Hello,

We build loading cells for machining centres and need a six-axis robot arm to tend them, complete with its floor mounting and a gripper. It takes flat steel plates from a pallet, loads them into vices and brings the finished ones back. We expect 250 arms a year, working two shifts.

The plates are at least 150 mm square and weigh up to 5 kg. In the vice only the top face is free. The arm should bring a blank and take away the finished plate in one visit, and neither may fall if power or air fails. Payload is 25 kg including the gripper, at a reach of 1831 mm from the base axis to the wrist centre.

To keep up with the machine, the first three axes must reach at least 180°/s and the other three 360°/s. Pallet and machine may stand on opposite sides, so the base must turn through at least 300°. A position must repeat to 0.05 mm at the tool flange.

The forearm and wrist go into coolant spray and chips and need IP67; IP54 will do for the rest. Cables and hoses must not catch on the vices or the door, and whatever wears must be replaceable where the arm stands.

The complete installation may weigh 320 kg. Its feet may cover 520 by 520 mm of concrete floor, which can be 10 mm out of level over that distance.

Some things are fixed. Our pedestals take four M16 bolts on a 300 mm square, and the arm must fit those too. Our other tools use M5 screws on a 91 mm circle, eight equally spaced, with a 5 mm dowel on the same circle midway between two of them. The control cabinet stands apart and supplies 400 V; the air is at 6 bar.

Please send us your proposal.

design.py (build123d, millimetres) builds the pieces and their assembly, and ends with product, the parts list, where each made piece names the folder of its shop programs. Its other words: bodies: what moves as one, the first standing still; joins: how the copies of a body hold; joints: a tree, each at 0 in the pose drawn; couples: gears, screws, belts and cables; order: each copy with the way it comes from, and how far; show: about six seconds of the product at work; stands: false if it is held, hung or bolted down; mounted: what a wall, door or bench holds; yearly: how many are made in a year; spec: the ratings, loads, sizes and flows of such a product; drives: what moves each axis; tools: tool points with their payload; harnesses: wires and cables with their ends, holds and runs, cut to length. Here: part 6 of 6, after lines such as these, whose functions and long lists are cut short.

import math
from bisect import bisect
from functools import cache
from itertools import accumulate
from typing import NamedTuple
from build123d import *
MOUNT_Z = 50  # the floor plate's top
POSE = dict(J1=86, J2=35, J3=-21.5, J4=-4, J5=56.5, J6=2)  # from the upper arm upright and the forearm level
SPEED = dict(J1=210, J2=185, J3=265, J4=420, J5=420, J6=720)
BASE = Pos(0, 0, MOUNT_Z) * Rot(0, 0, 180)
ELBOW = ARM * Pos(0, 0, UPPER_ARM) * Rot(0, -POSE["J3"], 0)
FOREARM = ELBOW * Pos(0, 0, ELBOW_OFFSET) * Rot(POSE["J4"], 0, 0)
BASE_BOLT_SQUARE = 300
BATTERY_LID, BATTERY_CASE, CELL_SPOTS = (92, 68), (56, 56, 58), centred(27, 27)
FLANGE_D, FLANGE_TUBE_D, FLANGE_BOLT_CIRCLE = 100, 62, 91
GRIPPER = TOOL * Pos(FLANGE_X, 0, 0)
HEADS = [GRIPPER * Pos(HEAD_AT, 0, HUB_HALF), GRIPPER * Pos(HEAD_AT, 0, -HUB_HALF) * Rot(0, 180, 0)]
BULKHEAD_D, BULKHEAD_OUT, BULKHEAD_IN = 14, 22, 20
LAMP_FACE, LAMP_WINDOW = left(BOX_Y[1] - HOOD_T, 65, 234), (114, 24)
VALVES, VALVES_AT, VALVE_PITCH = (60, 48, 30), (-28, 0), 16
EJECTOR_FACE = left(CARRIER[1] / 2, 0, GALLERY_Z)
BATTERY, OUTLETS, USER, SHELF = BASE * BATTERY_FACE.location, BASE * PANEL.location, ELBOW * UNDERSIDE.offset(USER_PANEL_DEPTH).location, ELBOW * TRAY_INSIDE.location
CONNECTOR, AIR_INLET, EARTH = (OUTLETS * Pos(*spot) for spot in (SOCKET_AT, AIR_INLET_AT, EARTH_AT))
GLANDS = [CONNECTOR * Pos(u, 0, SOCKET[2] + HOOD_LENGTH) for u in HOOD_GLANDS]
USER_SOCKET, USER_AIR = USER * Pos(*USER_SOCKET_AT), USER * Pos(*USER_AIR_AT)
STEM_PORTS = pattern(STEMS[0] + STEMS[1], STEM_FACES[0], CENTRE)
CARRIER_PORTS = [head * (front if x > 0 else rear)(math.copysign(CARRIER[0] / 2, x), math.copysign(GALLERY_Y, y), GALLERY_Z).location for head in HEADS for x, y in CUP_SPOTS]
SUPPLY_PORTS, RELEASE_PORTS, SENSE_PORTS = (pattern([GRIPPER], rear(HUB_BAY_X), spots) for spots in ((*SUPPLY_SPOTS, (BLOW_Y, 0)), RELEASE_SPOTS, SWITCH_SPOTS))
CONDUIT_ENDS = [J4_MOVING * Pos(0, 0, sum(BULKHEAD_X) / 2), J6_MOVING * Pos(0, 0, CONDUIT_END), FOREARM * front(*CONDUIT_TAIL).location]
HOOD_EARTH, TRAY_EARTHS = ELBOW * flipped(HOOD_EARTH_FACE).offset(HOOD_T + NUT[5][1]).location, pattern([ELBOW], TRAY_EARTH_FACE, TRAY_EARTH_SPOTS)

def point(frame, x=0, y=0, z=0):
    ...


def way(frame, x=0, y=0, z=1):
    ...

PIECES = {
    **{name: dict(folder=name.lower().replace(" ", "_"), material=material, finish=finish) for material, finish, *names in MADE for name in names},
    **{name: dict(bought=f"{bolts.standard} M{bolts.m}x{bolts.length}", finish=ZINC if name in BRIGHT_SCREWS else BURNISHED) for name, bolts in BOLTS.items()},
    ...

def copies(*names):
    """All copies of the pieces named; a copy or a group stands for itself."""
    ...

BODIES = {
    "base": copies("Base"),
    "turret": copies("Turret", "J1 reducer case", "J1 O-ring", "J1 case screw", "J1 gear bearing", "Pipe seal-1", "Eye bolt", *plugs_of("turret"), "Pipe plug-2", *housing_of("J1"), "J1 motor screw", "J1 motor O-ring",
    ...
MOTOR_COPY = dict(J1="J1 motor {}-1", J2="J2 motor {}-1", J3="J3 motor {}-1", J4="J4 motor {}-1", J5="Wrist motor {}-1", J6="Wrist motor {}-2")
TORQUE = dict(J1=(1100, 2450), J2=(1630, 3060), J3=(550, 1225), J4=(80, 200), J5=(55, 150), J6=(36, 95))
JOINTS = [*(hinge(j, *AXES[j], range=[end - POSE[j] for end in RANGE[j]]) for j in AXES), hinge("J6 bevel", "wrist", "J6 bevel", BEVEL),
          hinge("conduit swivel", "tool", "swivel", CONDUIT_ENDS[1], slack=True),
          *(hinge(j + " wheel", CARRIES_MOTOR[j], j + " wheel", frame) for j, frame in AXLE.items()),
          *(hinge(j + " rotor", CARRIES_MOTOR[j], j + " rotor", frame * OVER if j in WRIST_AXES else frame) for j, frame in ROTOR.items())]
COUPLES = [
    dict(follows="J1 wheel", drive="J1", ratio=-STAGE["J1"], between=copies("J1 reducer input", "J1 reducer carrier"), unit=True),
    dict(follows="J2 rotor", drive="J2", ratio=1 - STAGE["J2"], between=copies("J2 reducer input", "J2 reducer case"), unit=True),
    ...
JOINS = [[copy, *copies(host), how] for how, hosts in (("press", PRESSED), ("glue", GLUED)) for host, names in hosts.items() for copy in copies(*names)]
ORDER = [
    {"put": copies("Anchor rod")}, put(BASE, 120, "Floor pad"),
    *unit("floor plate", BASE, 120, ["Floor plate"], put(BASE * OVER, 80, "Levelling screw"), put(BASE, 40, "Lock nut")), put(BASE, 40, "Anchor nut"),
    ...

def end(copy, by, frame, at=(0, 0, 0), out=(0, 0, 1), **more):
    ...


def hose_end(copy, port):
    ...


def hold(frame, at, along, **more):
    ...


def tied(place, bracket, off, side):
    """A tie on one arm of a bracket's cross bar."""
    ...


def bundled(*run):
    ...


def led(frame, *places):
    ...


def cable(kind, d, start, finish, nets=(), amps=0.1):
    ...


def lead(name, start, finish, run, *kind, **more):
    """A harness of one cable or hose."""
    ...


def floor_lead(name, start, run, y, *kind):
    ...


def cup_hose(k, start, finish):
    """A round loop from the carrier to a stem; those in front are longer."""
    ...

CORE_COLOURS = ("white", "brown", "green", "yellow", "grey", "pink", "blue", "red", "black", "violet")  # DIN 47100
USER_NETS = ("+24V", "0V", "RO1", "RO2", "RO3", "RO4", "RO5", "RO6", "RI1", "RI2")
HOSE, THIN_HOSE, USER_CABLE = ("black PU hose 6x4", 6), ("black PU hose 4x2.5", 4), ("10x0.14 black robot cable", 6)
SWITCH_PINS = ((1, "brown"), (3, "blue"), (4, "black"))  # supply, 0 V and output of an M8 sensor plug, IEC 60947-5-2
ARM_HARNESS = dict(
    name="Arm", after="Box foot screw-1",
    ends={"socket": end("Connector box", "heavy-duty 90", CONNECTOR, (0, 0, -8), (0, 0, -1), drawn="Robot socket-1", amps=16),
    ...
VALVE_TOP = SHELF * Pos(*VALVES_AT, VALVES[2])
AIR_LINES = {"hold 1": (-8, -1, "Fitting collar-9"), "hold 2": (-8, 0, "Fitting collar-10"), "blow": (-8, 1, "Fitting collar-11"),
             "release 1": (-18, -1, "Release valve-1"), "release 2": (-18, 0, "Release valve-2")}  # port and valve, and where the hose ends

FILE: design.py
TOOL_HARNESS = dict(
    name="Tool", after="Box foot screw-1",
    ends={"board": dict(board="Tool board-1", ref="J4"), **{line + " valve": end("Valve block", "fitting", VALVE_TOP, (u, k * VALVE_PITCH, 0)) for line, (u, k, _) in AIR_LINES.items()},
          **{line: hose_end(copy, port) for (line, (*_, copy)), port in zip(AIR_LINES.items(), SUPPLY_PORTS + RELEASE_PORTS)},
          **{f"switch {k}": end(f"Vacuum switch-{k}", "M8 3", port, (0, 0, 24), keyed="marked with the head's number") for k, port in enumerate(SENSE_PORTS, 1)}},
    # The conduit slides in its guide: J5 draws on its tail, as far as the collar, and on a turn of the hoses behind it, which pulls it back. The guide is listed as a hold
    holds={"tray": tied("tray", "Long tie bracket-1", -9.5, -1),
           **{name: hold(frame, (0, 0, 0), (0, 0, 1), by=copy) for frame, name, copy in zip(CONDUIT_ENDS, ("forearm", "flange", "tail"), copies("Conduit guide", "Conduit swivel", "Conduit collar"))}},
    runs=[bundled("board", 150, "tray"), *([line + " valve", 116, "tray"] for line in AIR_LINES),
          bundled("tray", 420, *led(FOREARM, (175, -8, -14), (330, 6, -10), (356, 10, -32), (360, 38, -18), (364, 40, 18), (368, 14, 32), (374, 6, 10)), "tail"),
          {"via": ["tail", 156, "forearm"], "cover": "conduit 32"},
          {"via": ["forearm", 436, *led(FOREARM, (604, -4, -20), (654, -22, -50), (716, -38, -72), (786, -34, -66), (845, -19, -35)), "flange"], "cover": "conduit 32"},
          *(["flange", 80, line] for line in AIR_LINES), *(bundled("flange", 36, f"switch {k}") for k in (1, 2))],
    wires=[[net, f"board.{3 * k + n - 2}", f"switch {k}.{pin}", f"AWG26 flex {colour}", 0.02] for k in (1, 2) for n, (net, (pin, colour)) in enumerate(zip(("V24", "0V", f"RI{k}"), SWITCH_PINS))],
    cables=[cable(*THIN_HOSE, line + " valve", line) for line in AIR_LINES])
HARNESSES = [
    ARM_HARNESS, TOOL_HARNESS,
    lead("Cells", end("Battery case", "lead", BATTERY, (0, 0, -BATTERY_CASE[2]), (0, 0, -1)), dict(board="Battery board-1", ref="J1"), [325, *led(BASE, (-60, 40, 76), (-150, -50, 80))],
         "2x0.25 cable", 3.8, ("CELLS", "B0V"), 0.001, after="Box foot screw-1"),
    dict(name="Box cable", after="J4 cover screw-1",
         ends=dict(a=end("User socket", "M12 12", USER_SOCKET, (0, 0, BULKHEAD_OUT)), b=hold(ELBOW, (66, 68, 176), (-1, -0.3, 0.6), by="strip", body="elbow"),
                   outputs=dict(board="Tool board-1", ref="J1"), inputs=dict(board="Tool board-1", ref="J5")),
         runs=[["a", 470, *led(ELBOW, (345, 5, -5), (305, 62, 12), (235, 84, 40), (150, 104, 92), (104, 86, 138)), "b"], ["b", 70, "outputs"], ["b", 70, "inputs"]],
         cables=[cable(*USER_CABLE, "a", "b", USER_NETS, 0.3)],
         wires=[[net, f"b.{pin}", f"outputs.{pin}" if pin <= 8 else f"inputs.{pin - 8}", f"0.14 mm2 {colour}", 0.3] for pin, (net, colour) in enumerate(zip(USER_NETS, CORE_COLOURS), 1)]),
    lead("Box air", end("Air bulkhead-2", "fitting", USER_AIR, (0, 0, BULKHEAD_OUT)), end("Valve block", "fitting", VALVE_TOP, (18, -VALVE_PITCH, 0)),
         [465, *led(ELBOW, (292, 42, -12), (272, 76, 14), (225, 86, 34), (152, 94, 88), (112, 60, 140), (70, 20, 178))], *HOSE, after="J4 cover screw-1"),
    lead("Valves", end("Valve block", "lead", VALVE_TOP, (18, VALVE_PITCH, 0)), dict(board="Tool board-1", ref="J2", keyed="marked, and cut to reach its own socket only"), [110], "6x0.14 cable", 4.2, ("V24", "OUT1", "OUT2", "OUT3", "OUT5", "OUT6"), after="Box foot screw-1"),
    lead("Lamp", end("Status lamp", "lead", ELBOW * LAMP_FACE.location, (40, 0, -8), (0, 0, -1)), dict(board="Tool board-1", ref="J3"), [140], "2x0.14 cable", 3.2, ("V24", "OUT4"), after="Box foot screw-1"),
    dict(name="Hood earth", after="Box foot screw-1", ends={name: end(copy, "ring M5", face, out=out, row=way(face))
                                                           for name, copy, face, out in (("a", "Box tray", TRAY_EARTHS[1], (1, 0, 0)), ("b", "Earth nut-5", HOOD_EARTH, (1, 0, 0)))},
         runs=[["a", 190, *led(ELBOW, (80, -56, 166), (128, -68, 205)), "b"]], wires=[["PE", "a.1", "b.1", "1.5 mm2 flex green-yellow"]]),
    *(cup_hose(k, start, finish) for k, (start, finish) in enumerate(zip(CARRIER_PORTS, STEM_PORTS), 1)),
    floor_lead("Power cable", end("Robot plug", "mould", GLANDS[0], (0, 0, 24)), [290, *led(BASE, (-460, 36, 132), (-505, 54, 66))], 90, "anthracite ready-made motor cable", 18),
    floor_lead("Signal cable", end("Robot plug", "mould", GLANDS[1], (0, 0, 24)), [270, *led(BASE, (-452, 74, 130), (-492, 86, 62))], 116, "anthracite ready-made encoder cable", 15),
    floor_lead("Air supply", end("Air bulkhead-1", "fitting", AIR_INLET, (0, 0, BULKHEAD_OUT)), [395, *led(BASE, (-380, -15, 165), (-475, 25, 70))], 68, *HOSE),
    dict(name="Earth lead", ends=dict(a=end("Earth stud", "ring M5", EARTH, (0, 0, 4), (0, -1, 0), row=way(EARTH)), b=dict(by="open", at=point(BASE, -470, 56, 14 - MOUNT_Z), out=way(BASE, -0.4, -0.4, 1))),
         runs=[["a", 445, *led(BASE, (-280, -74, 205), (-400, -40, 165), (-480, 10, 70)), "b"]], wires=[["PE", "a.1", "b.1", "6 mm2 green-yellow"]])]

# ---------------------------------------------------------------- the product


def move(seconds, **angles):
    return {"move": {j: angle - POSE[j] for j, angle in angles.items()}, "seconds": seconds}


product = {
    "name": "Six-axis machine tending robot with double vacuum gripper",
    "yearly": 250,
    "pieces": PIECES,
    "bodies": BODIES,
    "joins": JOINS,
    "joints": JOINTS,
    "couples": COUPLES,
    "drives": [{"joint": j, "by": [MOTOR_COPY[j].format("stator"), MOTOR_COPY[j].format("rotor")], "rated": rated, "peak": peak, "speed": SPEED[j], "brake": True,
                **({"with": "J5"} if j == "J6" else {})} for j, (rated, peak) in TORQUE.items()],
    "tools": [{"on": "Tool flange-1", "at": point(GRIPPER), "payload_kg": 25}],
    "order": ORDER,
    "harnesses": HARNESSES,
    "show": [move(0.8, J2=10, J3=-25, J5=35), move(1.4, J1=-88, J2=0, J3=-20, J4=0, J5=20, J6=180), move(0.8, J2=32, J3=10, J5=22),
             move(0.6, J2=26, J3=14, J4=60, J5=28, J6=-57), move(0.6, J2=32, J3=10, J4=0, J5=22, J6=0), move(0.7, J2=0, J3=-20, J5=20), move(1.5, **POSE)],
    "stands": False,
    "mounted": copies("Floor pad", "Anchor rod"),
    "spec": {"grams": 287000,  # 250 kg of robot, and 37 kg of floor plate, valve box and gripper
             "volts": 400, "mates": [["Base-1", f"holes {BASE_BOLT_SQUARE}"], ["Tool flange-1", f"PCD {FLANGE_BOLT_CIRCLE}"]],
             "flows": [{"of": "air", "bar": 6, "in": point(port, z=6), "out": point(head * EJECTOR_FACE.location, z=12)} for port, head in zip(SUPPLY_PORTS, HEADS)]},
}
